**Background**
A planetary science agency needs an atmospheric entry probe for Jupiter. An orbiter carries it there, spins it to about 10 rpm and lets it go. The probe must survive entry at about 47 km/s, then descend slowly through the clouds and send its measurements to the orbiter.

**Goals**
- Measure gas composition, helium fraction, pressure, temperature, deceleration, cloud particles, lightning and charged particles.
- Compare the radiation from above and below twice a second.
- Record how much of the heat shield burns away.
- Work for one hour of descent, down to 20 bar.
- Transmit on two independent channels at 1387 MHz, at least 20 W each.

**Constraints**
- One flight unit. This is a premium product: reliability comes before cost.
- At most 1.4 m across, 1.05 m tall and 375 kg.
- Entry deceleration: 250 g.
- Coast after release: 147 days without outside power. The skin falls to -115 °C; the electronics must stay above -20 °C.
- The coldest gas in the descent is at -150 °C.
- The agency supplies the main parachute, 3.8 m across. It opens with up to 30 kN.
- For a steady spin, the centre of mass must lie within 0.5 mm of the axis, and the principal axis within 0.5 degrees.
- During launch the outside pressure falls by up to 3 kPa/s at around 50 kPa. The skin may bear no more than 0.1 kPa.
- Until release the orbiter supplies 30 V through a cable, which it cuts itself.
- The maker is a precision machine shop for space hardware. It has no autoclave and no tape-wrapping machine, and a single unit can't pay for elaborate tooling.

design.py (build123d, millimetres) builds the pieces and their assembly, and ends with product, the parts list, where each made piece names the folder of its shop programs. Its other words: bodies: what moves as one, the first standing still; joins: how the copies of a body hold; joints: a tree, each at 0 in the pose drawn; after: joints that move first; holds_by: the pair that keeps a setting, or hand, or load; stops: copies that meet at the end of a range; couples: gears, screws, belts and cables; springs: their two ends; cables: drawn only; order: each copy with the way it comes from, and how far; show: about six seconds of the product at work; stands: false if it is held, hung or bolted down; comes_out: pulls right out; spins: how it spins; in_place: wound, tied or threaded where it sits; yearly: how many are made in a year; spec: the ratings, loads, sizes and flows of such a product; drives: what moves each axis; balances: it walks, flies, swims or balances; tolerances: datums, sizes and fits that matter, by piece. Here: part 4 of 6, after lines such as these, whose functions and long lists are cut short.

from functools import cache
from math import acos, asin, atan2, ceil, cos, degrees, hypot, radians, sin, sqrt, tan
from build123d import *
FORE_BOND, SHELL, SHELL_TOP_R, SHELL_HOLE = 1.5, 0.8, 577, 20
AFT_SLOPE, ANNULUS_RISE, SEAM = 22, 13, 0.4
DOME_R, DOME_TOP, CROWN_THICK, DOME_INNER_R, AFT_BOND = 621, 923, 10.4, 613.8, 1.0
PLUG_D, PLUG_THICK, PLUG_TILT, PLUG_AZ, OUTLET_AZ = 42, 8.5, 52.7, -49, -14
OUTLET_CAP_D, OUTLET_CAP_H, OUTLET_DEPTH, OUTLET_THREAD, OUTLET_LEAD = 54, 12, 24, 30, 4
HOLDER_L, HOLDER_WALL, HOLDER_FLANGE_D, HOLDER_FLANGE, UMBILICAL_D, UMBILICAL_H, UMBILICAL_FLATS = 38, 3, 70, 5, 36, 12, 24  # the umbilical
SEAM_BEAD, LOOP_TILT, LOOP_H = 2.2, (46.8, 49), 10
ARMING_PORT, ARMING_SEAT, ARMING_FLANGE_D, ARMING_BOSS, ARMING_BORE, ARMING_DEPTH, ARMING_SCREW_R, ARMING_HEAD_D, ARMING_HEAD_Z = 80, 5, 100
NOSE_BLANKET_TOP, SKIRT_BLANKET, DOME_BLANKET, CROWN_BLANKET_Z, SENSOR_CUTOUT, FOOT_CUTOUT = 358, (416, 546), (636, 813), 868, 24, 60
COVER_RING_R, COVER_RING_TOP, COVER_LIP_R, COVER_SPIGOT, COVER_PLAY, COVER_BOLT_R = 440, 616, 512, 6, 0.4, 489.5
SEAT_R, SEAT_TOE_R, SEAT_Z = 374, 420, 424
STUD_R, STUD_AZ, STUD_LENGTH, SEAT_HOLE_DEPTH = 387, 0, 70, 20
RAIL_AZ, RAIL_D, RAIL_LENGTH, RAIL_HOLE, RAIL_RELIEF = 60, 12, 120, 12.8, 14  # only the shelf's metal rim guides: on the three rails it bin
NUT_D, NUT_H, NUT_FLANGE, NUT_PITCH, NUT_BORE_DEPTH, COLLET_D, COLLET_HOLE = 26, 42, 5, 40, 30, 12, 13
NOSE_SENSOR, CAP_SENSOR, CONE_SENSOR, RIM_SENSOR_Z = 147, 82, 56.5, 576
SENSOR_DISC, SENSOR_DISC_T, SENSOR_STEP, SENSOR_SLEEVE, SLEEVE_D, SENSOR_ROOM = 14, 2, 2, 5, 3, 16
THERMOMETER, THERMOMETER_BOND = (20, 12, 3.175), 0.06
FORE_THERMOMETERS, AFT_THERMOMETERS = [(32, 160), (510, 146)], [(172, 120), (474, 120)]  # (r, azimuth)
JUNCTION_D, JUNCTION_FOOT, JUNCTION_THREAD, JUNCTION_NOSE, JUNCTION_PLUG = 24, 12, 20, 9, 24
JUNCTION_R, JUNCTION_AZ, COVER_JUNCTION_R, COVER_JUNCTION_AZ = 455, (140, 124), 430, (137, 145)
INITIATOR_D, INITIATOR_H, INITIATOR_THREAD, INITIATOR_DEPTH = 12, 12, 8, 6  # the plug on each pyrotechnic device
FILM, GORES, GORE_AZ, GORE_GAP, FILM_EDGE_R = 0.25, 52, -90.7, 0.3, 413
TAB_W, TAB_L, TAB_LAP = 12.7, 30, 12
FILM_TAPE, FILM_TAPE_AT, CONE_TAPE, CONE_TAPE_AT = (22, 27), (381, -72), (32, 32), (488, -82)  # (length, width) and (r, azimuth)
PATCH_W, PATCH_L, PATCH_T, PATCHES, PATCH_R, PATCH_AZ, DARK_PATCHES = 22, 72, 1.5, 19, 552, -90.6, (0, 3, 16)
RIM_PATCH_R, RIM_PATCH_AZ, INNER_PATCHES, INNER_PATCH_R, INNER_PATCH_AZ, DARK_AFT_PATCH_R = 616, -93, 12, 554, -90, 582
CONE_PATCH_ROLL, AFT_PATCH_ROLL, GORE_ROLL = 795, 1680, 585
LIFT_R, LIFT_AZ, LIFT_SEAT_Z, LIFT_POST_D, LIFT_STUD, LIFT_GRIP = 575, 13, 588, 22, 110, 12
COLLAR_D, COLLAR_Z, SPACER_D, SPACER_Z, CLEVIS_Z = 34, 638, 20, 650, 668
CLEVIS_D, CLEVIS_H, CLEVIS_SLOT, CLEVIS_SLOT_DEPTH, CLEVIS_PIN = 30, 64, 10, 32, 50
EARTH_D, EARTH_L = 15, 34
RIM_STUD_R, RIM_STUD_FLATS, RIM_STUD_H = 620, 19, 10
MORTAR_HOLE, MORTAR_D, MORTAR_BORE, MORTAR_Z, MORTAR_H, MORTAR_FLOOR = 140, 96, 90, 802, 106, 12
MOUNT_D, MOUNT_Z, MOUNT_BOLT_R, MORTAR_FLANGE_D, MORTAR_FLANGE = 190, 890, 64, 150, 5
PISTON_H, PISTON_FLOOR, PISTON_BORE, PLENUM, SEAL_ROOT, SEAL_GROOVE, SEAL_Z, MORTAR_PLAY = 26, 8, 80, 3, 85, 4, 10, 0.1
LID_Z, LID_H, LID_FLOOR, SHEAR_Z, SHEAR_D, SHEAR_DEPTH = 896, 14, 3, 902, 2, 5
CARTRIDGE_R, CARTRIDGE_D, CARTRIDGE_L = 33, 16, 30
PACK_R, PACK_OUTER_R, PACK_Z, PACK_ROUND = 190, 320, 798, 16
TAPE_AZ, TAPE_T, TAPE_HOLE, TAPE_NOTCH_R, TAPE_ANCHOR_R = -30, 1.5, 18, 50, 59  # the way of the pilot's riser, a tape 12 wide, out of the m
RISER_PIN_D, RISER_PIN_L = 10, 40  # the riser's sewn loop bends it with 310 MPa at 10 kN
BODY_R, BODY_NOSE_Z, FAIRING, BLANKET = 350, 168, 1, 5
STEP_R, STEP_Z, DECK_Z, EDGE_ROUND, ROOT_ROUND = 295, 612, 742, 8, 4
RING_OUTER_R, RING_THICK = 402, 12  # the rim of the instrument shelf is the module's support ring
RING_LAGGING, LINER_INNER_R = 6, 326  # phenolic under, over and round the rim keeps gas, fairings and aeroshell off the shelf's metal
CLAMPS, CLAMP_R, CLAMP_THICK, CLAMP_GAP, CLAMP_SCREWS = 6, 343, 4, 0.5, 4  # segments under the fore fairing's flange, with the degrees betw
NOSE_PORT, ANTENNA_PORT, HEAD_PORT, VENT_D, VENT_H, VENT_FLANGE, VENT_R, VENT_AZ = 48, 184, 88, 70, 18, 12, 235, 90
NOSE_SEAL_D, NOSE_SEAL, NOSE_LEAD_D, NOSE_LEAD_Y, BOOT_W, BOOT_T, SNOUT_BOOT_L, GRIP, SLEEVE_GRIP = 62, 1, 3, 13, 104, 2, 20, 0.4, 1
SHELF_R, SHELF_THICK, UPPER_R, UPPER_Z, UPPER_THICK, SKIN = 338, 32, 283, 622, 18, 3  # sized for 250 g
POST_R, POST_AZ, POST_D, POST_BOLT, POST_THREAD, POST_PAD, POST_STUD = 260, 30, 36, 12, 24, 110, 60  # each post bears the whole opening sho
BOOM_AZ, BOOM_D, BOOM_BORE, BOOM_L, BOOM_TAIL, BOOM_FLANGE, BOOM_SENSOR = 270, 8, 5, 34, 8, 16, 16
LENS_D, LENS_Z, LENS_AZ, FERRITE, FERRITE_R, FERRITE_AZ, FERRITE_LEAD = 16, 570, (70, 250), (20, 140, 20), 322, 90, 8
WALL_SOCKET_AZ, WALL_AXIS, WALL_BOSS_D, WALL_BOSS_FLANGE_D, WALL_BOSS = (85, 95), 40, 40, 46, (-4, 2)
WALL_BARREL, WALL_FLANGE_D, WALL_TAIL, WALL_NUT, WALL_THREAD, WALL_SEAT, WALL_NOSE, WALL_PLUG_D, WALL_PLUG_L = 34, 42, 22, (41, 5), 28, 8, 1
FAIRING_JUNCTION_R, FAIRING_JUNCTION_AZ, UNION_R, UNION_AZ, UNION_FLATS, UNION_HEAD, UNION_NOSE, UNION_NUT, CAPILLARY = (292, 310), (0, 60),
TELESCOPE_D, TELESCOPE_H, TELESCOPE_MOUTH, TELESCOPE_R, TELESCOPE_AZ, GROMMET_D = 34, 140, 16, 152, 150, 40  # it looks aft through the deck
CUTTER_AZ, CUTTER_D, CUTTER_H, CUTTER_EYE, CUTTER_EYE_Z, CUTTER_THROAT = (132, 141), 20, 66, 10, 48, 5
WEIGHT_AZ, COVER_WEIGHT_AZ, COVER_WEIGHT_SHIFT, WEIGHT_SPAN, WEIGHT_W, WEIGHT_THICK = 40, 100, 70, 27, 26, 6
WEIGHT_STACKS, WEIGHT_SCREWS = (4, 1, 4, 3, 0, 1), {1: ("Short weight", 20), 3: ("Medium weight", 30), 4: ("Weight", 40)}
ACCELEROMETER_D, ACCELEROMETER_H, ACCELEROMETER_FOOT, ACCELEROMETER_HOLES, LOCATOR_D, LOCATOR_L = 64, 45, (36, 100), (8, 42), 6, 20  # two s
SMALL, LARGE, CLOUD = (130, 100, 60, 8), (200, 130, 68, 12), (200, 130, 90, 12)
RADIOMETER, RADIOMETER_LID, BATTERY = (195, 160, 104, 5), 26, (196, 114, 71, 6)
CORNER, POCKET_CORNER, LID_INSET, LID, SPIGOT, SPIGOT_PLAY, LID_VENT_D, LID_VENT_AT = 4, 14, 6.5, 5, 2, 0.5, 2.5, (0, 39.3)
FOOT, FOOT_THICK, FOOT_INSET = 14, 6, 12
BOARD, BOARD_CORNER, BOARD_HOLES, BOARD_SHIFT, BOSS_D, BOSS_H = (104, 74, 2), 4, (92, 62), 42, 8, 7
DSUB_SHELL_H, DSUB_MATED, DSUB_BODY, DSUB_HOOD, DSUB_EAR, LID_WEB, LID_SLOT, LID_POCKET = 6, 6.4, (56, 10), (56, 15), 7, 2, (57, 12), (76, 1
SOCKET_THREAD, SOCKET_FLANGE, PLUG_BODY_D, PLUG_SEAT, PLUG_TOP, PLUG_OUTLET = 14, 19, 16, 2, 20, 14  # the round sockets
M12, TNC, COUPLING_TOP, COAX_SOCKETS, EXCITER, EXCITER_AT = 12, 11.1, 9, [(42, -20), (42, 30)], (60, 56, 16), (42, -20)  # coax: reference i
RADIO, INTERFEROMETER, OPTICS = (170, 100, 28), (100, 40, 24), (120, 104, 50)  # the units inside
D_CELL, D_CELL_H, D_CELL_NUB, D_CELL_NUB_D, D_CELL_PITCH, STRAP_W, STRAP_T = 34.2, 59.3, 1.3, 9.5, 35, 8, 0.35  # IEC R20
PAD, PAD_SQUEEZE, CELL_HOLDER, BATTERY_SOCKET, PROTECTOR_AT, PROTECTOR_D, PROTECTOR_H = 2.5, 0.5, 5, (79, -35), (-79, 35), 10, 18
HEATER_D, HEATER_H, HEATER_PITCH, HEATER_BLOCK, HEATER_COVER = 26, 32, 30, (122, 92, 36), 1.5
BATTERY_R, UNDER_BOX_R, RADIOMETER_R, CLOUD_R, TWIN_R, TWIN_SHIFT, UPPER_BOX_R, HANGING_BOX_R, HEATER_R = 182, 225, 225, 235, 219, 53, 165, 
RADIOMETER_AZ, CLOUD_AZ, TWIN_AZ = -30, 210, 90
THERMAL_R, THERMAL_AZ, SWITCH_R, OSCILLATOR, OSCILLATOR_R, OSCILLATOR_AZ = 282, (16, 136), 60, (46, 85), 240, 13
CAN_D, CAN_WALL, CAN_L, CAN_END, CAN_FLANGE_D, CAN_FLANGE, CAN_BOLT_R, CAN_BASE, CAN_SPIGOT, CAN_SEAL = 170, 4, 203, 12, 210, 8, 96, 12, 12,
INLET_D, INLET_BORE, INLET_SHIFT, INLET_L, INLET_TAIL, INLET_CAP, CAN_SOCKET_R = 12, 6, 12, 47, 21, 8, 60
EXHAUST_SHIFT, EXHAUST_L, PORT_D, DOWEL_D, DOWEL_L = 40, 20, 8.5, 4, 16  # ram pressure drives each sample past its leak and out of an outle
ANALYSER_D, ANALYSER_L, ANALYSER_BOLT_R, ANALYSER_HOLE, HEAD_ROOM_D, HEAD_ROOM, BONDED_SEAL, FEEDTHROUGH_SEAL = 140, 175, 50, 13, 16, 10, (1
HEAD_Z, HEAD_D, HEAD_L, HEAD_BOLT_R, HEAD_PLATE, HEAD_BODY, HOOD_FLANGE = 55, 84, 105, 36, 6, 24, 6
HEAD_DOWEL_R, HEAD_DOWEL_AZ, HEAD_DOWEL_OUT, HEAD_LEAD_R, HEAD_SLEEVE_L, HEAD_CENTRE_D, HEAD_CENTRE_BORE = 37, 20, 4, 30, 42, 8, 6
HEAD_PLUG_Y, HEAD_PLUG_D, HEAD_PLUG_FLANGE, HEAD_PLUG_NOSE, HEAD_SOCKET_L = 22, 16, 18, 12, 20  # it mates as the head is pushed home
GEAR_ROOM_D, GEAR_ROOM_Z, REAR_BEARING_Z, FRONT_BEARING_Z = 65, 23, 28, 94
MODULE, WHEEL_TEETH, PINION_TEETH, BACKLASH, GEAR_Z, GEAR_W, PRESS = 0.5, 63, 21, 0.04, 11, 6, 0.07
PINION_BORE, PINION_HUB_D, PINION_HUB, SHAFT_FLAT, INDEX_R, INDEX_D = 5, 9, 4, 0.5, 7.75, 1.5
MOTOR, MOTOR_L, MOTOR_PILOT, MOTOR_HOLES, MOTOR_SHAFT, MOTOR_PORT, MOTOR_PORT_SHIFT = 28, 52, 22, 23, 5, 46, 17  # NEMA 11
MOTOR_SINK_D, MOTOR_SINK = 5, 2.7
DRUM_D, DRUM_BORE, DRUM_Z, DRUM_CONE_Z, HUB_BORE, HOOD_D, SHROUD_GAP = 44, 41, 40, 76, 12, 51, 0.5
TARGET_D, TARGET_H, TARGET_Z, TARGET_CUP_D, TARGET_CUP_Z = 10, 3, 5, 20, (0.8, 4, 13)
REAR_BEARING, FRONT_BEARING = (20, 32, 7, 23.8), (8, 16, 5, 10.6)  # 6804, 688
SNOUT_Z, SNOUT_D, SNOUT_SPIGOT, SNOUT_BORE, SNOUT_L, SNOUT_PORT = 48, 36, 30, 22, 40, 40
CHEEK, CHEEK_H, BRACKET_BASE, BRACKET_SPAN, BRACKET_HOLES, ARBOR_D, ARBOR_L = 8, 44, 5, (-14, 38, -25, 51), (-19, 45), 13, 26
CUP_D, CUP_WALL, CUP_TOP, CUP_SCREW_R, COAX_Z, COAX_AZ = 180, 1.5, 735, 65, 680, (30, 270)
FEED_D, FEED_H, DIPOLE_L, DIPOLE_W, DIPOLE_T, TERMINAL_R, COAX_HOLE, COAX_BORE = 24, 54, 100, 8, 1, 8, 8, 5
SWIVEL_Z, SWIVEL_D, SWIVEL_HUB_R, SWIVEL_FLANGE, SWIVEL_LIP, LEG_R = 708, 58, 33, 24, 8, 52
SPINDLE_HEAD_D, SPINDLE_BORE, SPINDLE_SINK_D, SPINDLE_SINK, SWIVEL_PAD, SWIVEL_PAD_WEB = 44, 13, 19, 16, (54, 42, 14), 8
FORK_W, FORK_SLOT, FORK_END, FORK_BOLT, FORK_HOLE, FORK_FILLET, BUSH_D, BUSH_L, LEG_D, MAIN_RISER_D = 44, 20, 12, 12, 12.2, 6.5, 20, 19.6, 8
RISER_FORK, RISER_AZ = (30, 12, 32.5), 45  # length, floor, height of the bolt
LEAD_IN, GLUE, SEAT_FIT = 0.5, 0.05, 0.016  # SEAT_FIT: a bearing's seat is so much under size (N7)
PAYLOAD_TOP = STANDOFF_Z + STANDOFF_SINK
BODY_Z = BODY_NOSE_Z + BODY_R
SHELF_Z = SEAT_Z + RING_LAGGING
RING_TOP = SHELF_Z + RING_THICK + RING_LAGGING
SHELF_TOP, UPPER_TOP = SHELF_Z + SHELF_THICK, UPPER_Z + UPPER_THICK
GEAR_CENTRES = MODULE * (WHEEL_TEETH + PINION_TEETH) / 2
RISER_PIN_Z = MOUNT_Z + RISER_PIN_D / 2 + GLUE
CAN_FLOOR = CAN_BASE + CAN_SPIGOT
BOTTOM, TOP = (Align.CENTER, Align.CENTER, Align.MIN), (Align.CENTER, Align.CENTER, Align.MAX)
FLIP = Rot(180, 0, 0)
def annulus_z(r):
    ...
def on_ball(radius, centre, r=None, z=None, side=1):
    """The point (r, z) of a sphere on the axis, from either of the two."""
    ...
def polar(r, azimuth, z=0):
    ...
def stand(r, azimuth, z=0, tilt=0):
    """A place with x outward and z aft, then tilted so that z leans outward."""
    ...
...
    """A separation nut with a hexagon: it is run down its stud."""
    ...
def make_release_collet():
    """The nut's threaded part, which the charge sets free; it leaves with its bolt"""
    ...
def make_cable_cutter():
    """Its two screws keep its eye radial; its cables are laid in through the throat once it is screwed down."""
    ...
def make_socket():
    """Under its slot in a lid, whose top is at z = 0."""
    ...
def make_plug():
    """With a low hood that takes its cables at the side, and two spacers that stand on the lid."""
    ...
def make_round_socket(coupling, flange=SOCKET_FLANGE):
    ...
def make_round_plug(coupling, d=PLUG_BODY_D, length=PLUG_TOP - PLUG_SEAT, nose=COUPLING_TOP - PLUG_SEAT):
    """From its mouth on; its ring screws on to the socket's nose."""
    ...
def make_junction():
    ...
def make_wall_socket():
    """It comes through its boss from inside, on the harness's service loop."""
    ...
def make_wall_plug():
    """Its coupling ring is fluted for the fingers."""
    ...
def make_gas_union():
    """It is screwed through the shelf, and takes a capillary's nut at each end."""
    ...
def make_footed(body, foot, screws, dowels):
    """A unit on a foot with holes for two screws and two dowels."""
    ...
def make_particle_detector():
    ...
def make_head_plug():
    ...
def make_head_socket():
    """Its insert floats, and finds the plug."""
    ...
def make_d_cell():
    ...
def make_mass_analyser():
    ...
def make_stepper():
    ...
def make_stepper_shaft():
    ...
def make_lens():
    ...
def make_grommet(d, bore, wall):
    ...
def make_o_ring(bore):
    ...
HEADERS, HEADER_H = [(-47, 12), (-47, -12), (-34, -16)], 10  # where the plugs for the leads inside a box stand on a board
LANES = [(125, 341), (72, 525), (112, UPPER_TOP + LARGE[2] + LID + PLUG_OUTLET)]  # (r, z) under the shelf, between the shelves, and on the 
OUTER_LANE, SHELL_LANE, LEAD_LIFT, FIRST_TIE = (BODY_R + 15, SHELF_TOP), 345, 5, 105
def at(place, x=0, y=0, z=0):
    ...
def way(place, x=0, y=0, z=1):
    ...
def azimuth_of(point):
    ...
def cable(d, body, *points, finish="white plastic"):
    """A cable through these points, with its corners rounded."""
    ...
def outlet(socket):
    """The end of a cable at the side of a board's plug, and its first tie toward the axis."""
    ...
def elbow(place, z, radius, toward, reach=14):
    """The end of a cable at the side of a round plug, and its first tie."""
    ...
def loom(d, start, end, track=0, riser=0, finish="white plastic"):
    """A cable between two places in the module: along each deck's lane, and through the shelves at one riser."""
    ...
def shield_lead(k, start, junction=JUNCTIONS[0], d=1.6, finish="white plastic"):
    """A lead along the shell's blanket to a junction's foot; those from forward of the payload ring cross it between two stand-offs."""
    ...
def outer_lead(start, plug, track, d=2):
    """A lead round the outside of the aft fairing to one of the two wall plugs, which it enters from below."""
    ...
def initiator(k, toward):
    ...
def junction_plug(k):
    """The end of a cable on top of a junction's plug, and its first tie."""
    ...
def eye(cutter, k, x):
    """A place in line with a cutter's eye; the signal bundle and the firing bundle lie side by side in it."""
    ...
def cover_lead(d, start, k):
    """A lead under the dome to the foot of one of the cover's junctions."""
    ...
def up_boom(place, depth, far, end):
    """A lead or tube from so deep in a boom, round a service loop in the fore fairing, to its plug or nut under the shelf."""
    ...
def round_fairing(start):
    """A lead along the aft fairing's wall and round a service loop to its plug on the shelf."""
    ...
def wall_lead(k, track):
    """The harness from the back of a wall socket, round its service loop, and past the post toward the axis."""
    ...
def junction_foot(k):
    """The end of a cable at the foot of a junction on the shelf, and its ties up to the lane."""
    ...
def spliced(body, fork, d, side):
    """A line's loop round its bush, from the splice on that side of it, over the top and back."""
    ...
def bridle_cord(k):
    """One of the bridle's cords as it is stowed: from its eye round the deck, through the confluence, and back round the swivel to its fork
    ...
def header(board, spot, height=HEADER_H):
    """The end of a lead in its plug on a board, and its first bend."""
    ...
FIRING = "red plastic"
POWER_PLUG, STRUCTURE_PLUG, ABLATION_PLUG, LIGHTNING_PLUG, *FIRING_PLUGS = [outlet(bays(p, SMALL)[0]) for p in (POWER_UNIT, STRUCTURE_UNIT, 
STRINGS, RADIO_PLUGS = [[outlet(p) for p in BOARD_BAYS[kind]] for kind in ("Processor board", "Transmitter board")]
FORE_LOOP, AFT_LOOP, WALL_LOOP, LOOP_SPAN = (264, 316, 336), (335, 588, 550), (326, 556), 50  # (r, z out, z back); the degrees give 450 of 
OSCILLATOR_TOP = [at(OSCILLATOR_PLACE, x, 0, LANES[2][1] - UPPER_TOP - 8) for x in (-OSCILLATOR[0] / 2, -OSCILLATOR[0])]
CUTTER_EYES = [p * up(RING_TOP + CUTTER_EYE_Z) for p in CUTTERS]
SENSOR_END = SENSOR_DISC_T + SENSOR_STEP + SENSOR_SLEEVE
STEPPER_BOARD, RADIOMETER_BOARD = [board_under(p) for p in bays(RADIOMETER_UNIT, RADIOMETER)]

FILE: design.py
HEAD_PLUG_BACK = [at(HEAD * HEAD_PLUG, 6, y, HEAD_PLATE + z) for y, z in ((-12, 2.8), (-3, 3.4), (-3, 2))]
COVER_LANE, LEAD_UNDER_PACK, SERVICE_LOOP = (385, 752), PACK_Z - 10, 36  # the loop's degrees give 500 of slack: its plugs are mated while the cover rests on stands, 300 above its seat
PROTECTOR_Z, CELL_LEAD_Z = BATTERY[2] / 2 + CELL_HOLDER, BATTERY[2] - 16
# In a battery: from the first cell's can to the socket, from the last cell's strap to the protector, and from there to the socket
CELL_LEADS = [(1.6, [(D_CELLS[0].X + D_CELL / 2, D_CELLS[0].Y, D_CELL_Z + 3), (*BATTERY_SOCKET, D_CELL_Z + 3), (*BATTERY_SOCKET, BATTERY[2] - BOSS_H)], "black plastic"),
              (1.6, [(*PROTECTOR_AT, D_CELL_Z + D_CELL_H), (*PROTECTOR_AT, PROTECTOR_Z + PROTECTOR_H)], "red plastic"),
              (1.6, [(PROTECTOR_AT[0], PROTECTOR_AT[1] + PROTECTOR_D / 2, CELL_LEAD_Z), (PROTECTOR_AT[0], 49.5, CELL_LEAD_Z), (72, 49.5, CELL_LEAD_Z), (89.5, 25, CELL_LEAD_Z),
                     (89.5, -20, CELL_LEAD_Z), (*BATTERY_SOCKET, CELL_LEAD_Z), (*BATTERY_SOCKET, BATTERY[2] - BOSS_H)], "red plastic")]
INLET_CAPS = each([SPECTROMETER * up(CAN_BASE + CAN_L + INLET_L)], INLETS) + each([SPECTROMETER * up(CAN_BASE + CAN_L + EXHAUST_L)], EXHAUSTS)
CAP_LEADS = ([[Vector(p.position.X, y, BODY_NOSE_Z + z) for y, z in ((-INLET_D / 2, -INLET_CAP / 2), (-NOSE_LEAD_Y, -INLET_CAP / 2), (-NOSE_LEAD_Y, 24))] for p in INLETS]
             + [elbow(p, INLET_CAP / 2, INLET_D / 2, polar(CAN_D, 0)) for p in INLET_CAPS[2:]])
TAPE, TAPE_TOP, TAPE_LOOP_R = stand(0, TAPE_AZ), MORTAR_Z + MORTAR_H + 1, (RISER_PIN_D + TAPE_T) / 2 + 0.1
ARAMID = "#c8a83c plastic"

# Supply rails
#   39 V bus: three modules of 13 Li-SO2 D cells, 7 Ah each, each with a blocking diode and a 5 A fuse inside its case, and with its own isolating switch on the power board.
#     In cruise the switches are open, and the umbilical feeds the bus with 30 V; a pulse from the orbiter latches them at release, and the 147 days of the coast take 1 Ah.
#     30 V on another way of the umbilical clears the latch after a test.
#     Six branches, each with its own switch and fuse: two processor strings with their instruments and firing units (1.3 A, and 5 A for a shot), two transmitters (2 A), two igniters (1 A, once)
#   5 V, 0.7 A: a converter on each board, from the bus; the power board alone stays on in the coast, on a micropower regulator
#   28 V, 15 A, twice: each thermal battery feeds its own firing unit. The power board lights them through the arming plug; that and each unit's arming transistor stand for a stop button.
#     Only its thermal battery can wake a unit. From then on it holds itself on its string's 39 V branch, which outlasts that battery and fires the last two caps
# Loads
#   radiometer stepper, 1.5 A a phase: chopper driver on the stepper board, from the bus, through the head's plug; it has no brake
#   index sensor, both black bodies' thermistors and the hot one's 10 W heater: stepper board; detector package: amplifier board, by a flexible circuit through the rotor's hub
#   15 initiators, each with two bridgewires, one for each firing unit; every bridgewire has its own line, switched at its live end, so that the cutters sever only dead wires.
#     5 A for 20 ms, each set at once: 2 gas generators; cover cutter; 3 cover nuts; shield cutter; 3 module nuts; pin puller; first inlet's and outlet's caps; at 8 bar the second's, in turn
#   radio: each string sends its data to a transmitter board, which feeds and modulates its exciter; that drives the amplifier, and this the antenna's hybrid.
#     Both exciters lock to the oscillator, and run on their own quartz without it
#   ablation sensors and all four thermometers: ablation board, by the signal junctions, both cutters and the first wall plug
#   acceleration switches: processor strings; accelerometer's three axes and its ranges, and by the fore fairing's junction air thermometer and pressure sensor: atmosphere board, 24 bits
#   particle telescope, and by the aft fairing's junction both lenses and the ferrite antenna: the lightning unit's amplifier board
cables = [
    *[loom(5, elbow(p, PLUG_OUTLET, PLUG_BODY_D / 2, Vector()), POWER_PLUG, k, finish="red plastic") for k, p in enumerate(BATTERY_SOCKETS)],
    *[cable(d, "descent module", *[at(p, *q) for q in points], finish=colour) for p in BATTERIES for d, points, colour in CELL_LEADS],
    *[loom(4, POWER_PLUG, end, k, 1 + k // 2, "red plastic") for k, end in enumerate(STRINGS + RADIO_PLUGS)],
    *[loom(4, string, radio, 2) for string, radio in zip(STRINGS[::-1], RADIO_PLUGS)],
    *[loom(3, unit, string, k, 0) for k, (unit, string) in enumerate(zip(FIRING_PLUGS, STRINGS))],
    loom(4, ABLATION_PLUG, STRINGS[0], 2, 2), loom(4, STRUCTURE_PLUG, STRINGS[1], 2, 0),
    *[loom(4, outlet(p), STRINGS[k % 2], k % 5, riser) for k, (p, riser) in enumerate(zip(
        bays(RADIOMETER_UNIT, RADIOMETER) + bays(CLOUD_UNIT, CLOUD) + bays(LIGHTNING_UNIT, SMALL) + bays(HELIUM_UNIT, SMALL), (0, 2, 2, 1, 0, 1)))],
    loom(4, [at(FEEDTHROUGH, z=PLUG_TOP), at(FEEDTHROUGH, z=LANES[1][1] - SHELF_Z)], STRINGS[0], 3, 0),
    cable(4, "descent module", at(FEEDTHROUGH, z=-LID - BOSS_H), at(FEEDTHROUGH, z=-CAN_FLOOR - FEEDTHROUGH_SEAL[1])),
    *[loom(2, [at(p, z=30), at(p, z=LANES[1][1] - SHELF_TOP)], STRINGS[k % 2], k, (0, 1, 1, 2)[k]) for k, p in enumerate(SWITCHES)],
    cable(4, "descent module", Vector(0, 0, SHELF_TOP + ACCELEROMETER_H), Vector(0, 0, STRUCTURE_PLUG[0].Z), STRUCTURE_PLUG[0]),
    *[loom(3, [at(p, z=60), at(p, -8, z=SHELF_Z - LANES[0][1])], unit, 3, finish=FIRING) for p, unit in zip(THERMAL_BATTERIES, FIRING_PLUGS)],
    loom(3, [at(TELESCOPE, x, 0, LANES[2][1] - UPPER_TOP) for x in (-TELESCOPE_D / 2, -TELESCOPE_D)], LIGHTNING_PLUG, 1),
    # The fairings' sensors to their junctions, and from those to their boards
    *[cable(3, "descent module", *up_boom(p, depth, FAIRING_JUNCTION_AZ[0] + far, junction_plug(4)[0])) for p, depth, far in zip(BOOMS, (BOOM_L - BOOM_SENSOR, BOOM_L - BOOM_SENSOR / 2), (LOOP_SPAN, -LOOP_SPAN))],
    *[cable(2, "descent module", *round_fairing([at(p, z=-14), at(p, -8, 0, -24)])) for p in LENSES],
    cable(3, "descent module", *round_fairing([at(FERRITE_PLACE), at(FERRITE_PLACE, z=AFT_LOOP[1] - STEP_Z)])),
    loom(4, junction_foot(4), STRUCTURE_PLUG, 4), loom(4, junction_foot(5), LIGHTNING_PLUG, 4),
    # The helium line: from the third boom to the union, and from there the interferometer's own tail, which is threaded through its lid before its nut goes on
    cable(CAPILLARY, "descent module", *up_boom(BOOMS[2], BOOM_L, BOOM_AZ - 120 + LOOP_SPAN, at(UNION_NUTS[0], z=UNION_NUT)), finish="stainless steel"),
    cable(CAPILLARY, "descent module", at(HELIUM_UNIT, 0, INTERFEROMETER[1] / 2, 20), at(HELIUM_UNIT, *LID_VENT_AT, 20), at(HELIUM_UNIT, *LID_VENT_AT, 80), polar(UNION_R, UNION_AZ, SHELF_TOP + 80),
          at(UNION_NUTS[1], z=UNION_NUT), finish="stainless steel"),
    # Radio: the oscillator's supply and its two outputs, the antenna's cables, and in each transmitter the ways from board to exciter to amplifier
    loom(3, OSCILLATOR_TOP, RADIO_PLUGS[1], 3, finish="red plastic"),
    *[loom(3, OSCILLATOR_TOP, [*elbow(p, PLUG_OUTLET, PLUG_BODY_D / 2, at(p, 1)), at(p, 22, UPPER_BOX_R - FIRST_TIE - COAX_SOCKETS[0][1], PLUG_OUTLET)], k, finish="copper") for k, p in enumerate(RADIO_SOCKETS[::2])],
    *[cable(4, "descent module", *elbow(p, PLUG_OUTLET, PLUG_BODY_D / 2, at(hole, z=40)), at(hole, hole.position.Z - LANES[2][1], 0, 40), at(hole, z=40), at(hole, z=FEED_D / 2 - CUP_D / 2), finish="copper")
      for p, hole in zip(RADIO_SOCKETS[1::2], each([up(UPPER_TOP)], COAX_HOLES[::-1]))],
    *[cable(2, "descent module", at(p, z=-LID - BOSS_H), at(p, z=LARGE[3] + RADIO[2] + height - LARGE[2] - LID), finish="copper") for p, height in zip(RADIO_SOCKETS, (EXCITER[2], 0) * 2)],
    *[cable(2, "descent module", *[at(p, EXCITER_AT[0] + 20, EXCITER_AT[1] + EXCITER[1] / 2 + y, LARGE[3] + RADIO[2] + z) for y, z in ((0, 10), (10, 10), (10, 0))], finish="copper") for p in TRANSMITTERS],
    *[cable(2, "descent module", *header(board_under(s), HEADERS[0]), at(p, EXCITER_AT[0] - EXCITER[0] / 2, -40, LARGE[3] + RADIO[2] + EXCITER[2] / 2)) for p, s in zip(TRANSMITTERS, BOARD_BAYS["Transmitter board"])],
    *[cable(2, "descent module", *header(board_under(s), HEADERS[1], LARGE[2] - BOSS_H - BOARD[2] - LARGE[3] - RADIO[2]), finish="red plastic") for s in BOARD_BAYS["Transmitter board"]],
    *[cable(2, "descent module", *header(board, HEADERS[0]), at(board, -34, 12, BOARD[2] + HEADER_H), at(board, -34, 12, box[2] - BOSS_H - box[3] - unit[2]))
      for place, box, unit in ((HELIUM_UNIT, SMALL, INTERFEROMETER), (CLOUD_UNIT, CLOUD, OPTICS)) for board in map(board_under, bays(place, box))],
    # To the wall sockets: the sensors and the umbilical, then both units' firing lines and the igniters' loops
    loom(5, wall_lead(0, 0), ABLATION_PLUG, 0), loom(3, wall_lead(0, 1), POWER_PLUG, 2, 1, "red plastic"),
    *[loom(d, wall_lead(1, k), unit, 2 + k, 1, FIRING) for k, (d, unit) in enumerate(zip((6, 6, 3), (*FIRING_PLUGS, POWER_PLUG)))],
    *[loom(1.6, [*lead, polar(CAN_D / 2 + 12, azimuth_of(lead[-1]), 205), polar(CAN_D / 2 + 12, azimuth_of(lead[-1]), LANES[0][1])], unit, k, finish=FIRING) for k, lead in enumerate(CAP_LEADS) for unit in FIRING_PLUGS],
    # From the wall plugs: the firing lines of the module nuts, the pin puller and the cutters, and the module's halves of the four bundles that the cutters sever
    *[outer_lead(initiator(k, Vector()), WALL_PLUGS[1], k) for k in range(6)],
    *[outer_lead([eye(cutter, k, x) for x in (0, -CUTTER_D)], plug, 6 + cutter, 4) for cutter in range(2) for k, plug in enumerate(WALL_PLUGS)],
    # Inside the radiometer: from the head's socket to both boards, and in the head to the back of its plug
    *[cable(2.5, "descent module", at(HEAD * HEAD_PLUG, z=-HEAD_SOCKET_L), at(HEAD * HEAD_PLUG, z=-HEAD_SOCKET_L - 20), *header(board, spot, 20)[::-1])
      for board, spot in (*[(STEPPER_BOARD, spot) for spot in HEADERS], (RADIOMETER_BOARD, HEADERS[0]))],
    cable(2, "descent module", *[at(HEAD, *p) for p in ((0, MOTOR / 2 - GEAR_CENTRES, -MOTOR_L + 6), (0, -2.5, -MOTOR_L + 6), (1.2, -1.5, -4), (1.2, -1.5, HEAD_PLATE + 2), (6, 2, HEAD_PLATE + 2))], *HEAD_PLUG_BACK),
    cable(1.2, "descent module", at(HEAD * INDEX_PLACE, 3, 0, HEAD_PLATE + 2), *HEAD_PLUG_BACK),
    *[cable(1.6, "descent module", *[at(HEAD * aperture, z=z) for z in (TARGET_Z + TARGET_H, TARGET_CUP_Z[2] + 5)], at(HEAD * lead, 8, 0, DRUM_CONE_Z + 10), at(HEAD * lead, z=DRUM_CONE_Z - 4),
            at(HEAD * lead, z=GEAR_Z + 3), at(HEAD * HEAD_PLUG, lead.position.X / 6, 0, GEAR_Z + 3), at(HEAD * HEAD_PLUG, lead.position.X / 6, 0, HEAD_PLATE + 2))
      for aperture, lead in zip(APERTURES[1::2], HEAD_LEADS[::-1])],
    # The flexible circuit twists along a loop behind the motor plate
    {"d": 1, "finish": "copper", "through": [["radiometer rotor", tuple(at(HEAD, z=HUB_TOP - CONDENSER_L - DETECTOR_L)), way(HEAD, z=-1)], *[
        ["descent module", tuple(at(HEAD, *p)), way(HEAD, *heading)] for p, heading in (((0, 0, -40), (0, 0, -1)), ((-4, 0, -46), (-1, 0, 0)), ((-8, 0, -38), (0, 0, 1)), ((-2, 1, -2), (0, 0, 1)),
                                                                                       ((-2, 1, HEAD_PLATE - 1), (0, 0, 1)), ((-6, 4, HEAD_PLATE + 2.5), (0, 1, 0)), ((-6, HEAD_PLUG_Y - 3, HEAD_PLATE + 2.5), (0, 1, 0)))]]},
    # In the aeroshell
    *[shield_lead(k, [at(p, z=SENSOR_END), at(p, z=SENSOR_END + (27 if k in (4, 5, 8, 9) else 4))]) for k, p in enumerate(DISC_PLACES)],
    *[shield_lead(6 + 4 * k, [at(p, THERMOMETER[0] / 2, 0, 2), at(p, THERMOMETER[0] + 4, 0, LEAD_LIFT + 3)]) for k, p in enumerate(FORE_THERMOMETER_PLACES)],
    *[shield_lead(11 + k, initiator(6 + k, Vector()), JUNCTIONS[1], 2, FIRING) for k in range(3)],
    *[cable(4, "aeroshell", *junction_plug(k), polar(JUNCTION_R - 20, JUNCTION_AZ[k], CUTTER_EYES[0].position.Z + 20), eye(0, k, 2 * CUTTER_D), eye(0, k, 0), finish=("white plastic", FIRING)[k]) for k in range(2)],
    cable(3.5, "aeroshell", at(CLEVIS_PINS[0], EARTH_D / 2, 0, CLEVIS_D / 2 + EARTH_L + 2), at(CLEVIS_PINS[0], CLEVIS_Z + CLEVIS_PIN - annulus_z(RIM_PATCH_R + 10), 0, CLEVIS_D / 2 + EARTH_L + 2), finish="#5a1a14 plastic"),
    # In the aft cover
    *[cover_lead(2, [*initiator(9 + k, at(p, 1)), at(p, 110, z=LEAD_UNDER_PACK), at(p, PACK_OUTER_R - CARTRIDGE_R, z=LEAD_UNDER_PACK)], 1) for k, p in enumerate(CARTRIDGES)],
    cover_lead(1.6, [at(AFT_THERMOMETER_PLACES[0], z=THERMOMETER[2]), polar(*AFT_THERMOMETERS[0], LEAD_UNDER_PACK), polar(PACK_OUTER_R, AFT_THERMOMETERS[0][1], LEAD_UNDER_PACK)], 0),
    cover_lead(1.6, [at(AFT_THERMOMETER_PLACES[1], z=z) for z in (THERMOMETER[2], 20)], 0),

    cover_lead(3, [at(UMBILICAL_PLACE, z=-OUTLET_DEPTH - z) for z in (0, 20)], 0),
    cover_lead(3, [*[at(ARMING_SOCKET, z=-LID - BOSS_H - z) for z in (0, 14)], at(ARMING_SOCKET, -ARMING_FLANGE_D / 2, 0, -LID - BOSS_H - 14)], 1),
    *[cable(4, "aft cover", *junction_plug(2 + k), *[polar(COVER_JUNCTION_R - 6 * k, CUTTER_AZ[1] + a, z) for a, z in ((0, 640), (SERVICE_LOOP / 2, 620), (SERVICE_LOOP, 590), (SERVICE_LOOP / 2, 560))],
            eye(1, k, 2 * CUTTER_D), eye(1, k, 0), finish=("white plastic", FIRING)[k]) for k in range(2)],
    # The umbilical, cut at its cover's face as it is at release; diodes and resistors keep its stub from loading the bus
    cable(OUTLET_LEAD - 0.2, "aft cover", at(UMBILICAL_PLACE, z=UMBILICAL_H), at(OUTLET_PLACE, z=OUTLET_CAP_H), finish="black plastic"),
    cable(1.6, "aft cover", *[at(on_dome(tilt, OUTLET_AZ), z=z) for tilt, z in zip(sorted(LOOP_TILT * 2), (0, LOOP_H, LOOP_H, 0))], finish="#2c2820 plastic"),  # a wire loop beside it
    # The pilot's riser, a 10 kN tape: from its bag up the notch in the lid, over the mortar's mouth and round its pin; the loop is sewn over 100
    {"d": TAPE_T, "finish": ARAMID, "through": [[body, tuple(at(TAPE, r, 0, z)), way(TAPE, out, 0, aft)] for body, r, z, out, aft in (
        ("pilot parachute", PISTON_BORE / 2 - 0.1, LID_Z - 12, 1, 1), ("pilot parachute", MORTAR_BORE / 2 - TAPE_T, LID_Z - 4, 0, 1), ("pilot parachute", MORTAR_BORE / 2 - TAPE_T, TAPE_TOP - 3, 0, 1),
        ("aft cover", MORTAR_BORE / 2 + 1, TAPE_TOP, 1, 0), ("aft cover", TAPE_ANCHOR_R - TAPE_LOOP_R - 3, TAPE_TOP, 1, 0), ("aft cover", TAPE_ANCHOR_R - TAPE_LOOP_R, TAPE_TOP - 3, 0, -1),
        *[("aft cover", TAPE_ANCHOR_R - TAPE_LOOP_R * cos(a), RISER_PIN_Z - TAPE_LOOP_R * sin(a), sin(a), -cos(a)) for a in map(radians, range(0, 181, 45))],
        ("aft cover", TAPE_ANCHOR_R - TAPE_LOOP_R + TAPE_T, TAPE_TOP - TAPE_T, -1, 0))]},
    # The main riser, 70 kN: from its bush on the swivel into the bag
    {"d": MAIN_RISER_D, "finish": ARAMID, "through": [*spliced("swivel", FORKS[6], MAIN_RISER_D, 1), ["swivel", tuple(at(FORKS[6], MORTAR_D, 0, BUSH_D)), way(FORKS[6], 1, 0, 0.3)],
                                                      ["aft cover", tuple(polar(PACK_R, RISER_AZ, PACK_Z + 2 * PACK_ROUND)), way(FORKS[6], 1, 0, 0)]]},
    # The bridle's cords, 55 kN each. In the confluence they are tucked through one another, and each is sewn to both others with two rows of aramid thread at a pitch of 3
    *[bridle_cord(k) for k in range(3)],
]


if __name__ == "__main__":
    sensor_disc, sensor_sleeve, gore, tab = make_sensor_disc(), make_sensor_sleeve(), make_gold_gore(), make_tab()
    lift_post, lift_spacer, lift_clevis, lift_wrap, rope_eye, nut = make_lift_post(), make_lift_spacer(), make_lift_clevis(), make_lift_wrap(), make_rope_eye(), make_hexagon_nut()
    access_plug, vane, boom, lens, cutter, weight, clamp = make_access_plug(), make_spin_vane(), make_boom(), make_lens(), make_cable_cutter(), make_balance_weight(), make_fairing_clamp()
    lower_post, upper_post = make_post(UPPER_Z - SHELF_TOP), make_post(DECK_Z - FAIRING - UPPER_TOP)
    socket, plug, d_cell, strap, pad, holder = make_socket(), make_plug(), make_d_cell(), make_cell_strap(), make_battery_pad(), make_cell_holder()
    heater_block, heater_cover, inlet, dipole_arm, bridle_eye = make_heater_block(), make_heater_cover(), make_spectrometer_inlet(), make_dipole_arm(), make_bridle_eye()
    standoff, baffle, wall_boss, wall_plug, line_bush = make_standoff(), make_vent_baffle(), make_wall_boss(), make_wall_plug(), make_line_bush()
    junction, wall_socket, rim_edge, head_boot, black_body_cup, exhaust = make_junction(), make_wall_socket(), make_rim_edge(), make_head_boot(), make_black_body_cup(), make_spectrometer_inlet(EXHAUST_L)
    gas_generator, grommet = make_initiated(make_stud_unit(CARTRIDGE_D, CARTRIDGE_L, 10), CARTRIDGE_L), make_grommet(GROMMET_D, TELESCOPE_D - SLEEVE_GRIP, FAIRING)
    wall_nut, union_nut = make_hexagon_nut(WALL_BARREL, *WALL_NUT), make_hexagon_nut(8, UNION_FLATS, UNION_NUT, UNION_NOSE - 1.5)
    small_lid, large_lid, transmitter_lid, battery_lid = make_lid(SMALL), make_lid(LARGE), make_lid(LARGE, transmitter=True), make_lid(BATTERY)
    can, swivel, pilot, feed_top = SPECTROMETER * up(CAN_BASE), up(SWIVEL_Z), up(MORTAR_Z + MORTAR_FLOOR), up(UPPER_TOP + CUP_WALL + FEED_H)
    pinion = HEAD * MOTOR_PLACE * up(GEAR_Z - 0.5) * Rot(0, 0, -90)
    assembly = Compound(children=[
        Location() * make_cone_shield(),  # Cone shield-1
        Location() * make_nose_cap(),  # Nose cap-1
        Location() * make_forward_bond(),  # Forward bond-1
        Location() * make_forward_shell(),  # Forward shell-1
        Location() * make_payload_ring(),  # Payload ring-1
        *[p * standoff for p in STANDOFF_PLACES],  # Standoff
        Location() * make_nose_blanket(),  # Nose blanket-1
        Location() * make_skirt_blanket(),  # Skirt blanket-1
        Location() * make_rim_ring(),  # Rim ring-1
        Location() * make_annulus_shield(),  # Annulus shield-1
        Location() * make_rim_seal(),  # Rim seal-1
        Location() * make_foot_seal(),  # Foot seal-1
        *[p * make_sensor_rod(NOSE_SENSOR) for p in SENSOR_PLACES[:2]],  # Nose sensor rod
        SENSOR_PLACES[2] * make_sensor_rod(CAP_SENSOR),  # Cap sensor rod-1
        *[p * make_sensor_rod(CONE_SENSOR) for p in SENSOR_PLACES[3:]],  # Cone sensor rod
        *[p * make_sensor_winding(NOSE_SENSOR) for p in SENSOR_PLACES[:2]],  # Nose sensor winding
        SENSOR_PLACES[2] * make_sensor_winding(CAP_SENSOR),  # Cap sensor winding-1
        *[p * make_sensor_winding(CONE_SENSOR) for p in SENSOR_PLACES[3:]],  # Cone sensor winding
        *[p * sensor_disc for p in DISC_PLACES],  # Sensor disc
        *[p * up(SENSOR_DISC_T + SENSOR_STEP) * sensor_sleeve for p in DISC_PLACES],  # Sensor sleeve
        *[p * make_block(*THERMOMETER) for p in FORE_THERMOMETER_PLACES + AFT_THERMOMETER_PLACES],  # Thermometer
        *[p * junction for p in JUNCTIONS],  # Harness junction
        *[p * up(JUNCTION_FOOT) * make_round_plug(JUNCTION_THREAD, JUNCTION_D, JUNCTION_PLUG, JUNCTION_NOSE) for p in JUNCTIONS],  # Junction plug
        *[p * make_stud_unit(INITIATOR_D, INITIATOR_H, INITIATOR_THREAD, INITIATOR_DEPTH) for p in INITIATORS],  # Initiator plug
        *[p * up(PAYLOAD_TOP - SEAT_HOLE_DEPTH) * make_round(RAIL_D, RAIL_LENGTH) for p in RAILS],  # Guide rail
        *[p * up(PAYLOAD_TOP - SEAT_HOLE_DEPTH + STUD_LENGTH) * make_round(8, STUD_LENGTH, align=TOP) for p in STUDS],  # Release stud
        *[p * make_cover_nut() for p in COVER_NUTS],  # Cover nut
        *[p * make_release_collet() for p in COVER_NUTS],  # Cover collet
        *[p * up(NUT_FLANGE) * make_screw(4, 10) for p in each(COVER_NUTS, NUT_HOLES)],  # Cover nut screw
        *[p * make_module_nut() for p in MODULE_NUTS],  # Module nut
        *[p * make_release_collet() for p in MODULE_NUTS],  # Module collet
        Location() * make_gold_cap(),  # Gold cap-1
        *[p * gore for p in GORE_PLACES],  # Gold gore
        *[p * Pos(TAB_LAP - TAB_L / 2, 0, FILM) * tab for p in GORE_PLACES],  # Tab
        on_cone(*FILM_TAPE_AT) * up(FILM + GLUE / 2) * make_tab(*FILM_TAPE),  # Film tape-1
        on_cone(*CONE_TAPE_AT) * make_tab(*CONE_TAPE),  # Cone tape-1
        *[p * make_patch(CONE_PATCH_ROLL) for k, p in enumerate(PATCH_PLACES) if k not in DARK_PATCHES],  # Cone patch
        *[PATCH_PLACES[k] * make_patch(CONE_PATCH_ROLL) for k in DARK_PATCHES],  # Dark cone patch
        *[p * make_patch(AFT_PATCH_ROLL) for p in AFT_PATCH_PLACES],  # Aft patch
        stand(DARK_AFT_PATCH_R, PATCH_AZ, annulus_z(DARK_AFT_PATCH_R), AFT_SLOPE) * make_patch(AFT_PATCH_ROLL),  # Dark aft patch-1
        *[p * up(LIFT_SEAT_Z - LIFT_GRIP + LIFT_STUD) * make_round(10, LIFT_STUD, align=TOP) for p in LIFTS],  # Lift stud
        *[p * up(LIFT_SEAT_Z) * lift_wrap for p in LIFTS],  # Lift wrap
        LIFTS[2] * Pos(RIM_STUD_R - LIFT_R, 0, annulus_z(RIM_STUD_R)) * Rot(0, 0, -90) * make_rim_stud(),  # Rim stud-1
        *[p * up(LIFT_SEAT_Z) * lift_post for p in LIFTS],  # Lift post
        *[p * up(SPACER_Z) * lift_spacer for p in LIFTS],  # Lift spacer
        *[p * up(CLEVIS_Z) * lift_clevis for p in LIFTS],  # Lift clevis
        *[p * rope_eye for p in CLEVIS_PINS],  # Rope eye
        *[p * up(-CLEVIS_D / 2) * FLIP * make_screw(8, 45) for p in CLEVIS_PINS],  # Clevis bolt
        *[p * up(CLEVIS_D / 2) * nut for p in CLEVIS_PINS],  # Clevis nut
        CLEVIS_PINS[0] * up(CLEVIS_D / 2 + 6.8) * make_earthing_lug(),  # Earthing lug-1
        # Aft cover
        Location() * make_dome_shield(),  # Dome shield-1
        Location() * make_dome_layer(0, AFT_BOND),  # Aft bond-1
        Location() * make_dome_layer(AFT_BOND, AFT_BOND + SHELL),  # Dome shell-1
        Location() * make_dome_blanket(),  # Dome blanket-1
        up(CROWN_BLANKET_Z) * make_crown_blanket(),  # Crown blanket-1
        *[p * baffle for p in BAFFLES],  # Vent baffle
        Location() * make_cover_ring(),  # Cover ring-1
        *[p * up(COVER_RING_TOP) * make_screw(8, 35) for p in COVER_BOLTS],  # Cover bolt
        *[p * up(-PLUG_THICK) * access_plug for p in PLUG_PLACES],  # Access plug
        HOLDER_PLACE * make_socket_holder(),  # Socket holder-1
        UMBILICAL_PLACE * make_umbilical_socket(),  # Umbilical socket-1
        UMBILICAL_PLACE * make_umbilical_plug(),  # Umbilical plug-1
        ARMING_PLACE * make_arming_well(),  # Arming well-1
        ARMING_SOCKET * make_round_socket(M12),  # Arming socket-1
        ARMING_SOCKET * up(PLUG_SEAT) * make_arming_plug(),  # Arming plug-1
        ARMING_PLACE * make_arming_cover(),  # Arming cover-1
        *[ARMING_PLACE * p * up(ARMING_HEAD_Z) * make_screw(4, 16) for p in ARMING_SCREWS],  # Arming cover screw
        OUTLET_PLACE * make_umbilical_cover(),  # Umbilical cover-1
        Location() * make_main_parachute(),  # Main parachute-1
        Location() * make_mortar_mount(),  # Mortar mount-1
        TAPE_ANCHOR * Pos(0, RISER_PIN_L / 2, RISER_PIN_Z) * Rot(90, 0, 0) * make_round(RISER_PIN_D, RISER_PIN_L),  # Riser pin-1
        up(MORTAR_Z) * make_mortar_tube(),  # Mortar tube-1
        *[p * up(MOUNT_Z - MORTAR_FLANGE) * FLIP * make_screw(4, 16) for p in MOUNT_HOLES],  # Mortar screw
        *[p * gas_generator for p in GAS_GENERATORS],  # Gas generator
        *[p * make_round(SHEAR_D - GLUE, (MORTAR_D - MORTAR_BORE) / 2 - 0.1) for p in SHEAR_PINS],  # Shear pin head
        *[p * up(-MORTAR_PLAY / 2) * make_round(SHEAR_D - GLUE, SHEAR_DEPTH - 0.5, align=TOP) for p in SHEAR_PINS],  # Shear pin tip
        pilot * make_mortar_piston(),  # Mortar piston-1
        pilot * up(SEAL_Z + SEAL_GROOVE / 2) * make_o_ring(SEAL_ROOT),  # Piston seal-1
        pilot * up(PISTON_FLOOR) * make_pilot_parachute(),  # Pilot parachute-1
        up(LID_Z) * make_mortar_lid(),  # Mortar lid-1
        Location() * make_mortar_plug(),  # Mortar plug-1
        Location() * make_plug_seal(),  # Plug seal-1
        stand(0, RISER_AZ, MORTAR_Z - SWIVEL_PAD[2]) * make_swivel_pad(),  # Swivel pad-1
        # Descent module: structure
        up(SHELF_Z) * make_shelf(SHELF_R, SHELF_THICK, SHELF_HOLES, RIM_HOLES),  # Instrument shelf-1
        up(SHELF_TOP - SKIN) * make_shelf_skin(SHELF_R, SHELF_HOLES),  # Instrument shelf skin-1
        up(SEAT_Z) * make_rim_liner(),  # Rim liner-1
        *[up(SHELF_Z + k * RING_LAGGING) * rim_edge for k in range(RING_THICK // RING_LAGGING)],  # Rim edge
        up(SHELF_Z + RING_THICK) * make_rim_cover(),  # Rim cover-1
        *[p * up(SHELF_TOP) * lower_post for p in POSTS],  # Lower post
        *[p * up(SHELF_Z) * FLIP * make_screw(POST_BOLT, 55) for p in POSTS],  # Post screw
        *[p * up(UPPER_Z + UPPER_THICK / 2 + POST_STUD / 2) * make_round(POST_BOLT, POST_STUD, align=TOP) for p in POSTS],  # Post stud
        up(UPPER_Z) * make_shelf(UPPER_R, UPPER_THICK, UPPER_HOLES),  # Upper shelf-1
        up(UPPER_TOP - SKIN) * make_shelf_skin(UPPER_R, UPPER_HOLES),  # Upper shelf skin-1
        *[p * up(UPPER_TOP) * upper_post for p in POSTS],  # Upper post
        Location() * make_fore_fairing(),  # Fore fairing-1
        Location() * make_fore_blanket(),  # Fore blanket-1
        Location() * make_aft_fairing(),  # Aft fairing-1
        Location() * make_wall_blanket(*WALL_BLANKET, WALL_PORTS),  # Wall blanket-1
        Location() * make_wall_blanket(*UPPER_BLANKET),  # Upper blanket-1
        up(STEP_Z - FAIRING - BLANKET) * make_step_blanket(),  # Step blanket-1
        up(DECK_Z - FAIRING - BLANKET) * make_deck_blanket(),  # Deck blanket-1
        *[p * up(SEAT_Z - FAIRING - CLAMP_THICK) * clamp for p in CLAMP_PLACES],  # Fairing clamp
        *[p * up(SEAT_Z - FAIRING - CLAMP_THICK) * FLIP * make_screw(4, 20) for p in FORE_SCREWS],  # Clamp screw
        *[p * up(RING_TOP + FAIRING) * make_screw(4, 16) for p in AFT_SCREWS],  # Fairing screw
        VENT_PLACE * make_vent(),  # Vent-1
        up(on_ball(BODY_R, BODY_Z, r=NOSE_PORT / 2, side=-1)[1] + GRIP - NOSE_SEAL) * make_nose_seal(),  # Nose seal-1
        *[p * head_boot for p in BOOTS],  # Head boot
        stand(BODY_R + 2, CLOUD_AZ, SHELF_TOP + SNOUT_Z, 90) * make_round(SNOUT_PORT - 2 * GLUE, SNOUT_BOOT_L, SNOUT_D - SLEEVE_GRIP, TOP),  # Snout boot-1
        *[p * vane for p in VANES],  # Spin vane
        *[p * boom for p in BOOMS],  # Boom
        BOOMS[0] * up(BOOM_L - BOOM_SENSOR) * make_round(BOOM_BORE - 2 * GLUE, BOOM_SENSOR),  # Pressure sensor-1
        BOOMS[1] * up(BOOM_L - BOOM_SENSOR / 2) * make_round(BOOM_BORE - 2 * GLUE, BOOM_SENSOR),  # Air thermometer-1
        BOOMS[2] * up(BOOM_L - BOOM_SENSOR) * make_round(BOOM_BORE - 2 * GLUE, BOOM_SENSOR, CAPILLARY + 2 * GLUE),  # Inlet ferrule-1
        UNION * make_gas_union(),  # Gas union-1

        *[p * union_nut for p in UNION_NUTS],  # Union nut
        *[p * lens for p in LENSES],  # Lightning lens
        FERRITE_PLACE * make_block(*FERRITE),  # Ferrite antenna-1
        GROMMET * grommet,  # Grommet-1
        *[p * wall_boss for p in WALL_SOCKETS],  # Wall boss
        *[p * wall_socket for p in WALL_SOCKETS],  # Wall socket
        *[p * up(WALL_BOSS[1]) * wall_nut for p in WALL_SOCKETS],  # Wall socket nut
        *[p * wall_plug for p in WALL_PLUGS],  # Wall plug
        *[p * up(RING_TOP) * cutter for p in CUTTERS],  # Cable cutter
        *[p * up(RING_TOP + NUT_FLANGE) * make_screw(4, 20) for p in each(CUTTERS, NUT_HOLES)],  # Cutter screw
        *[p * up(k * WEIGHT_THICK) * weight for p, plates in zip(WEIGHT_PLACES, WEIGHT_STACKS) for k in range(plates)],  # Balance weight
        *[p * make_screw(5, WEIGHT_SCREWS[1][1]) for p in each(WEIGHT_TOPS[1], WEIGHT_HOLES)],  # Short weight screw
        *[p * make_screw(5, WEIGHT_SCREWS[3][1]) for p in each(WEIGHT_TOPS[3], WEIGHT_HOLES)],  # Medium weight screw
        *[p * make_screw(5, WEIGHT_SCREWS[4][1]) for p in each(WEIGHT_TOPS[4], WEIGHT_HOLES)],  # Weight screw
        # Descent module: boxes
        *[p * make_case(SMALL) for p in SMALL_UNITS],  # Small case
        *[p * lid_top(SMALL) * small_lid for p in SMALL_UNITS],  # Small lid
        *[p * make_case(LARGE) for p in LARGE_UNITS],  # Large case
        *[p * lid_top(box) * large_lid for p, box in ((PROCESSOR_UNIT, LARGE), (CLOUD_UNIT, CLOUD))],  # Large lid
        *[p * lid_top(LARGE) * transmitter_lid for p in TRANSMITTERS],  # Transmitter lid
        CLOUD_UNIT * make_cloud_sensor_case(),  # Cloud sensor case-1
        *[p * make_case(BATTERY) for p in BATTERIES],  # Battery case
        *[p * lid_top(BATTERY) * battery_lid for p in BATTERIES],  # Battery lid
        RADIOMETER_UNIT * make_radiometer_case(),  # Radiometer case-1
        RADIOMETER_UNIT * lid_top(RADIOMETER) * make_lid(RADIOMETER),  # Radiometer lid-1
        *[p * lid_top(box) * hole * make_screw(4, 12) for p, box in BOXES[:-1] for hole in lid_holes(box)],  # Lid screw
        *[RADIOMETER_UNIT * lid_top(RADIOMETER) * hole * make_screw(4, 35) for hole in lid_holes(RADIOMETER)],  # Radiometer lid screw
        *[p * hole * up(FOOT_THICK) * make_screw(5, 16) for p, box in BOXES for hole in foot_holes(box)],  # Foot screw
        *[p * socket for p in SOCKETS],  # Socket
        *[p * plug for p in SOCKETS],  # Plug
        *[p * up(DSUB_EAR) * make_screw(3, 16) for p in each(SOCKETS, DSUB_SCREWS)],  # Plug screw
        *[p * make_round_socket(M12) for p in BATTERY_SOCKETS],  # Battery socket
        *[p * up(PLUG_SEAT) * make_round_plug(M12) for p in BATTERY_SOCKETS],  # Battery plug
        *[p * make_round_socket(TNC) for p in RADIO_SOCKETS],  # Coax socket
        *[p * up(PLUG_SEAT) * make_round_plug(TNC) for p in RADIO_SOCKETS],  # Coax plug
        *[board_under(p) * make_board() for p in BOARD_BAYS["Power board"]],  # Power board
        *[board_under(p) * make_board() for p in BOARD_BAYS["Firing board"]],  # Firing board
        *[board_under(p) * make_board() for p in BOARD_BAYS["Transmitter board"]],  # Transmitter board
        *[board_under(p) * make_board() for p in BOARD_BAYS["Ablation board"]],  # Ablation board
        *[board_under(p) * make_board() for p in BOARD_BAYS["Atmosphere board"]],  # Atmosphere board
        *[board_under(p) * make_board() for p in BOARD_BAYS["Processor board"]],  # Processor board
        *[board_under(p) * make_board() for p in BOARD_BAYS["Stepper board"]],  # Stepper board
        *[board_under(p) * make_board() for p in BOARD_BAYS["Amplifier board"]],  # Amplifier board
        *[p * up(BOARD[2]) * make_screw(3, 8) for p in each(BOARDS, BOARD_SCREWS)],  # Board screw
        *[p * d_cell for p in each(BATTERIES, D_CELL_PLACES)],  # Cell
        *[p * strap for p in each(BATTERIES, STRAP_PLACES)],  # Cell strap
        *[p * pad for p in each(BATTERIES, [up(BATTERY[3]), up(D_CELL_Z + D_CELL_H + STRAP_T - PAD_SQUEEZE)])],  # Battery pad
        *[p * up(BATTERY[2] / 2) * holder for p in BATTERIES],  # Cell holder
        *[p * Pos(*PROTECTOR_AT, PROTECTOR_Z) * make_round(PROTECTOR_D, PROTECTOR_H) for p in BATTERIES],  # Battery protector
        *[p * make_stud_unit(40, 60) for p in THERMAL_BATTERIES],  # Thermal battery
        *[p * make_stud_unit(20, 30) for p in SWITCHES],  # Acceleration switch
        up(SHELF_TOP) * make_footed(make_round(ACCELEROMETER_D, ACCELEROMETER_H), ACCELEROMETER_FOOT, ACCELEROMETER_SCREWS, ACCELEROMETER_DOWELS),  # Accelerometer-1
        *[p * up(SHELF_TOP + FOOT_THICK) * make_screw(5, 16) for p in ACCELEROMETER_SCREWS],  # Accelerometer screw
        *[p * up(-LOCATOR_L) * make_round(LOCATOR_D, LOCATOR_L) for p in each([up(SHELF_TOP + FOOT_THICK)], ACCELEROMETER_DOWELS) + each([BRACKET * up(BRACKET_BASE)], BRACKET_DOWELS)],  # Shelf dowel
        OSCILLATOR_PLACE * make_stud_unit(*OSCILLATOR),  # Oscillator-1
        *[p * up(LARGE[3]) * make_block(*RADIO) for p in TRANSMITTERS],  # Radio amplifier
        *[p * Pos(*EXCITER_AT, LARGE[3] + RADIO[2]) * make_block(*EXCITER) for p in TRANSMITTERS],  # Exciter
        HELIUM_UNIT * up(SMALL[3]) * make_block(*INTERFEROMETER),  # Helium interferometer-1
        TELESCOPE * make_particle_detector(),  # Particle detector-1
        *[p * heater_block for p in HEATER_BLOCKS],  # Heater block
        *[p * up(HEATER_BLOCK[2] - HEATER_H) * make_round(HEATER_D, HEATER_H) for p in each(HEATER_BLOCKS, HEATER_GRID)],  # Heater
        *[p * up(HEATER_BLOCK[2]) * heater_cover for p in HEATER_BLOCKS],  # Heater cover
        *[p * up(HEATER_BLOCK[2] + HEATER_COVER) * make_screw(5, 50) for p in each(HEATER_BLOCKS, HEATER_HOLES)],  # Heater screw
        # Mass spectrometer
        SPECTROMETER * make_spectrometer_base(),  # Spectrometer base-1
        FEEDTHROUGH * up(-FEEDTHROUGH_SEAL[1]) * make_round(*FEEDTHROUGH_SEAL),  # Feedthrough seal-1
        FEEDTHROUGH * make_round_socket(M12, FEEDTHROUGH_SEAL[0]),  # Feedthrough-1
        FEEDTHROUGH * up(PLUG_SEAT) * make_round_plug(M12),  # Feedthrough plug-1
        *[SPECTROMETER * p * make_round(DOWEL_D, DOWEL_L) for p in (*each(ANALYSER_DOWELS, [up(CAN_FLOOR - DOWEL_L / 2)]), CAN_DOWEL * up(CAN_BASE + CAN_FLANGE - DOWEL_L))],  # Spectrometer dowel
        SPECTROMETER * up(CAN_SEAL_Z + SEAL_GROOVE / 2) * make_o_ring(CAN_SEAL),  # Can seal-1
        SPECTROMETER * up(CAN_FLOOR) * make_mass_analyser(),  # Mass analyser-1
        *[SPECTROMETER * p * up(HEAD_ROOM - BONDED_SEAL[1]) * make_round(*BONDED_SEAL) for p in ANALYSER_BOLTS],  # Bonded seal
        *[SPECTROMETER * p * up(HEAD_ROOM - BONDED_SEAL[1]) * FLIP * make_screw(8, 25) for p in ANALYSER_BOLTS],  # Analyser screw
        can * make_spectrometer_can(),  # Spectrometer can-1
        *[can * p * up(CAN_FLANGE) * make_screw(5, 16) for p in CAN_SCREWS],  # Can screw
        *[can * p * up(CAN_FLANGE) * make_screw(5, 30) for p in CAN_BOLTS],  # Spectrometer screw
        *[can * p * up(CAN_L) * inlet for p in INLETS],  # Spectrometer inlet
        *[can * p * up(CAN_L) * exhaust for p in EXHAUSTS],  # Spectrometer outlet
        *[p * make_round(INLET_D, INLET_CAP) for p in INLET_CAPS],  # Inlet cap
        # Radiometer head
        HEAD * make_motor_plate(),  # Motor plate-1
        HEAD * make_round(HEAD_CENTRE_D - 2 * GLUE, HEAD_PLATE, HEAD_CENTRE_BORE),  # Head grommet-1
        HEAD * MOTOR_PLACE * make_stepper(),  # Stepper-1
        HEAD * MOTOR_PLACE * make_stepper_shaft(),  # Stepper shaft-1
        *[HEAD * MOTOR_PLACE * p * up(HEAD_PLATE - MOTOR_SINK) * make_screw(2.5, 6) for p in MOTOR_SCREWS],  # Motor screw
        pinion * make_pinion(),  # Pinion-1
        pinion * SET_SCREW * up(MOTOR_SHAFT / 2 - SHAFT_FLAT + 3) * make_set_screw(),  # Pinion screw-1
        HEAD * INDEX_PLACE * up(HEAD_PLATE) * make_block(6, 4, 3),  # Index sensor-1
        *[HEAD * p * up(-HEAD_DOWEL_OUT) * make_round(DOWEL_D, DOWEL_L) for p in HEAD_DOWELS],  # Head dowel
        HEAD * HEAD_PLUG * make_head_plug(),  # Head plug-1
        HEAD * HEAD_PLUG * make_head_socket(),  # Head socket-1
        HEAD * make_head_housing(),  # Head housing-1
        HEAD * up(REAR_BEARING_Z) * make_outer_ring(*REAR_BEARING),  # Rear bearing outer-1
        HEAD * up(REAR_BEARING_Z) * make_inner_ring(*REAR_BEARING),  # Rear bearing inner-1
        HEAD * make_rotor_hub(),  # Rotor hub-1
        HEAD * up(GEAR_Z) * Rot(0, 0, -90) * make_rotor_wheel(),  # Rotor wheel-1
        HEAD * up(HUB_TOP - CONDENSER_L) * make_condensing_cone(),  # Condensing cone-1
        HEAD * up(HUB_TOP - CONDENSER_L) * make_round(HUB_BORE - 2 * GLUE, DETECTOR_L, align=TOP),  # Detector package-1
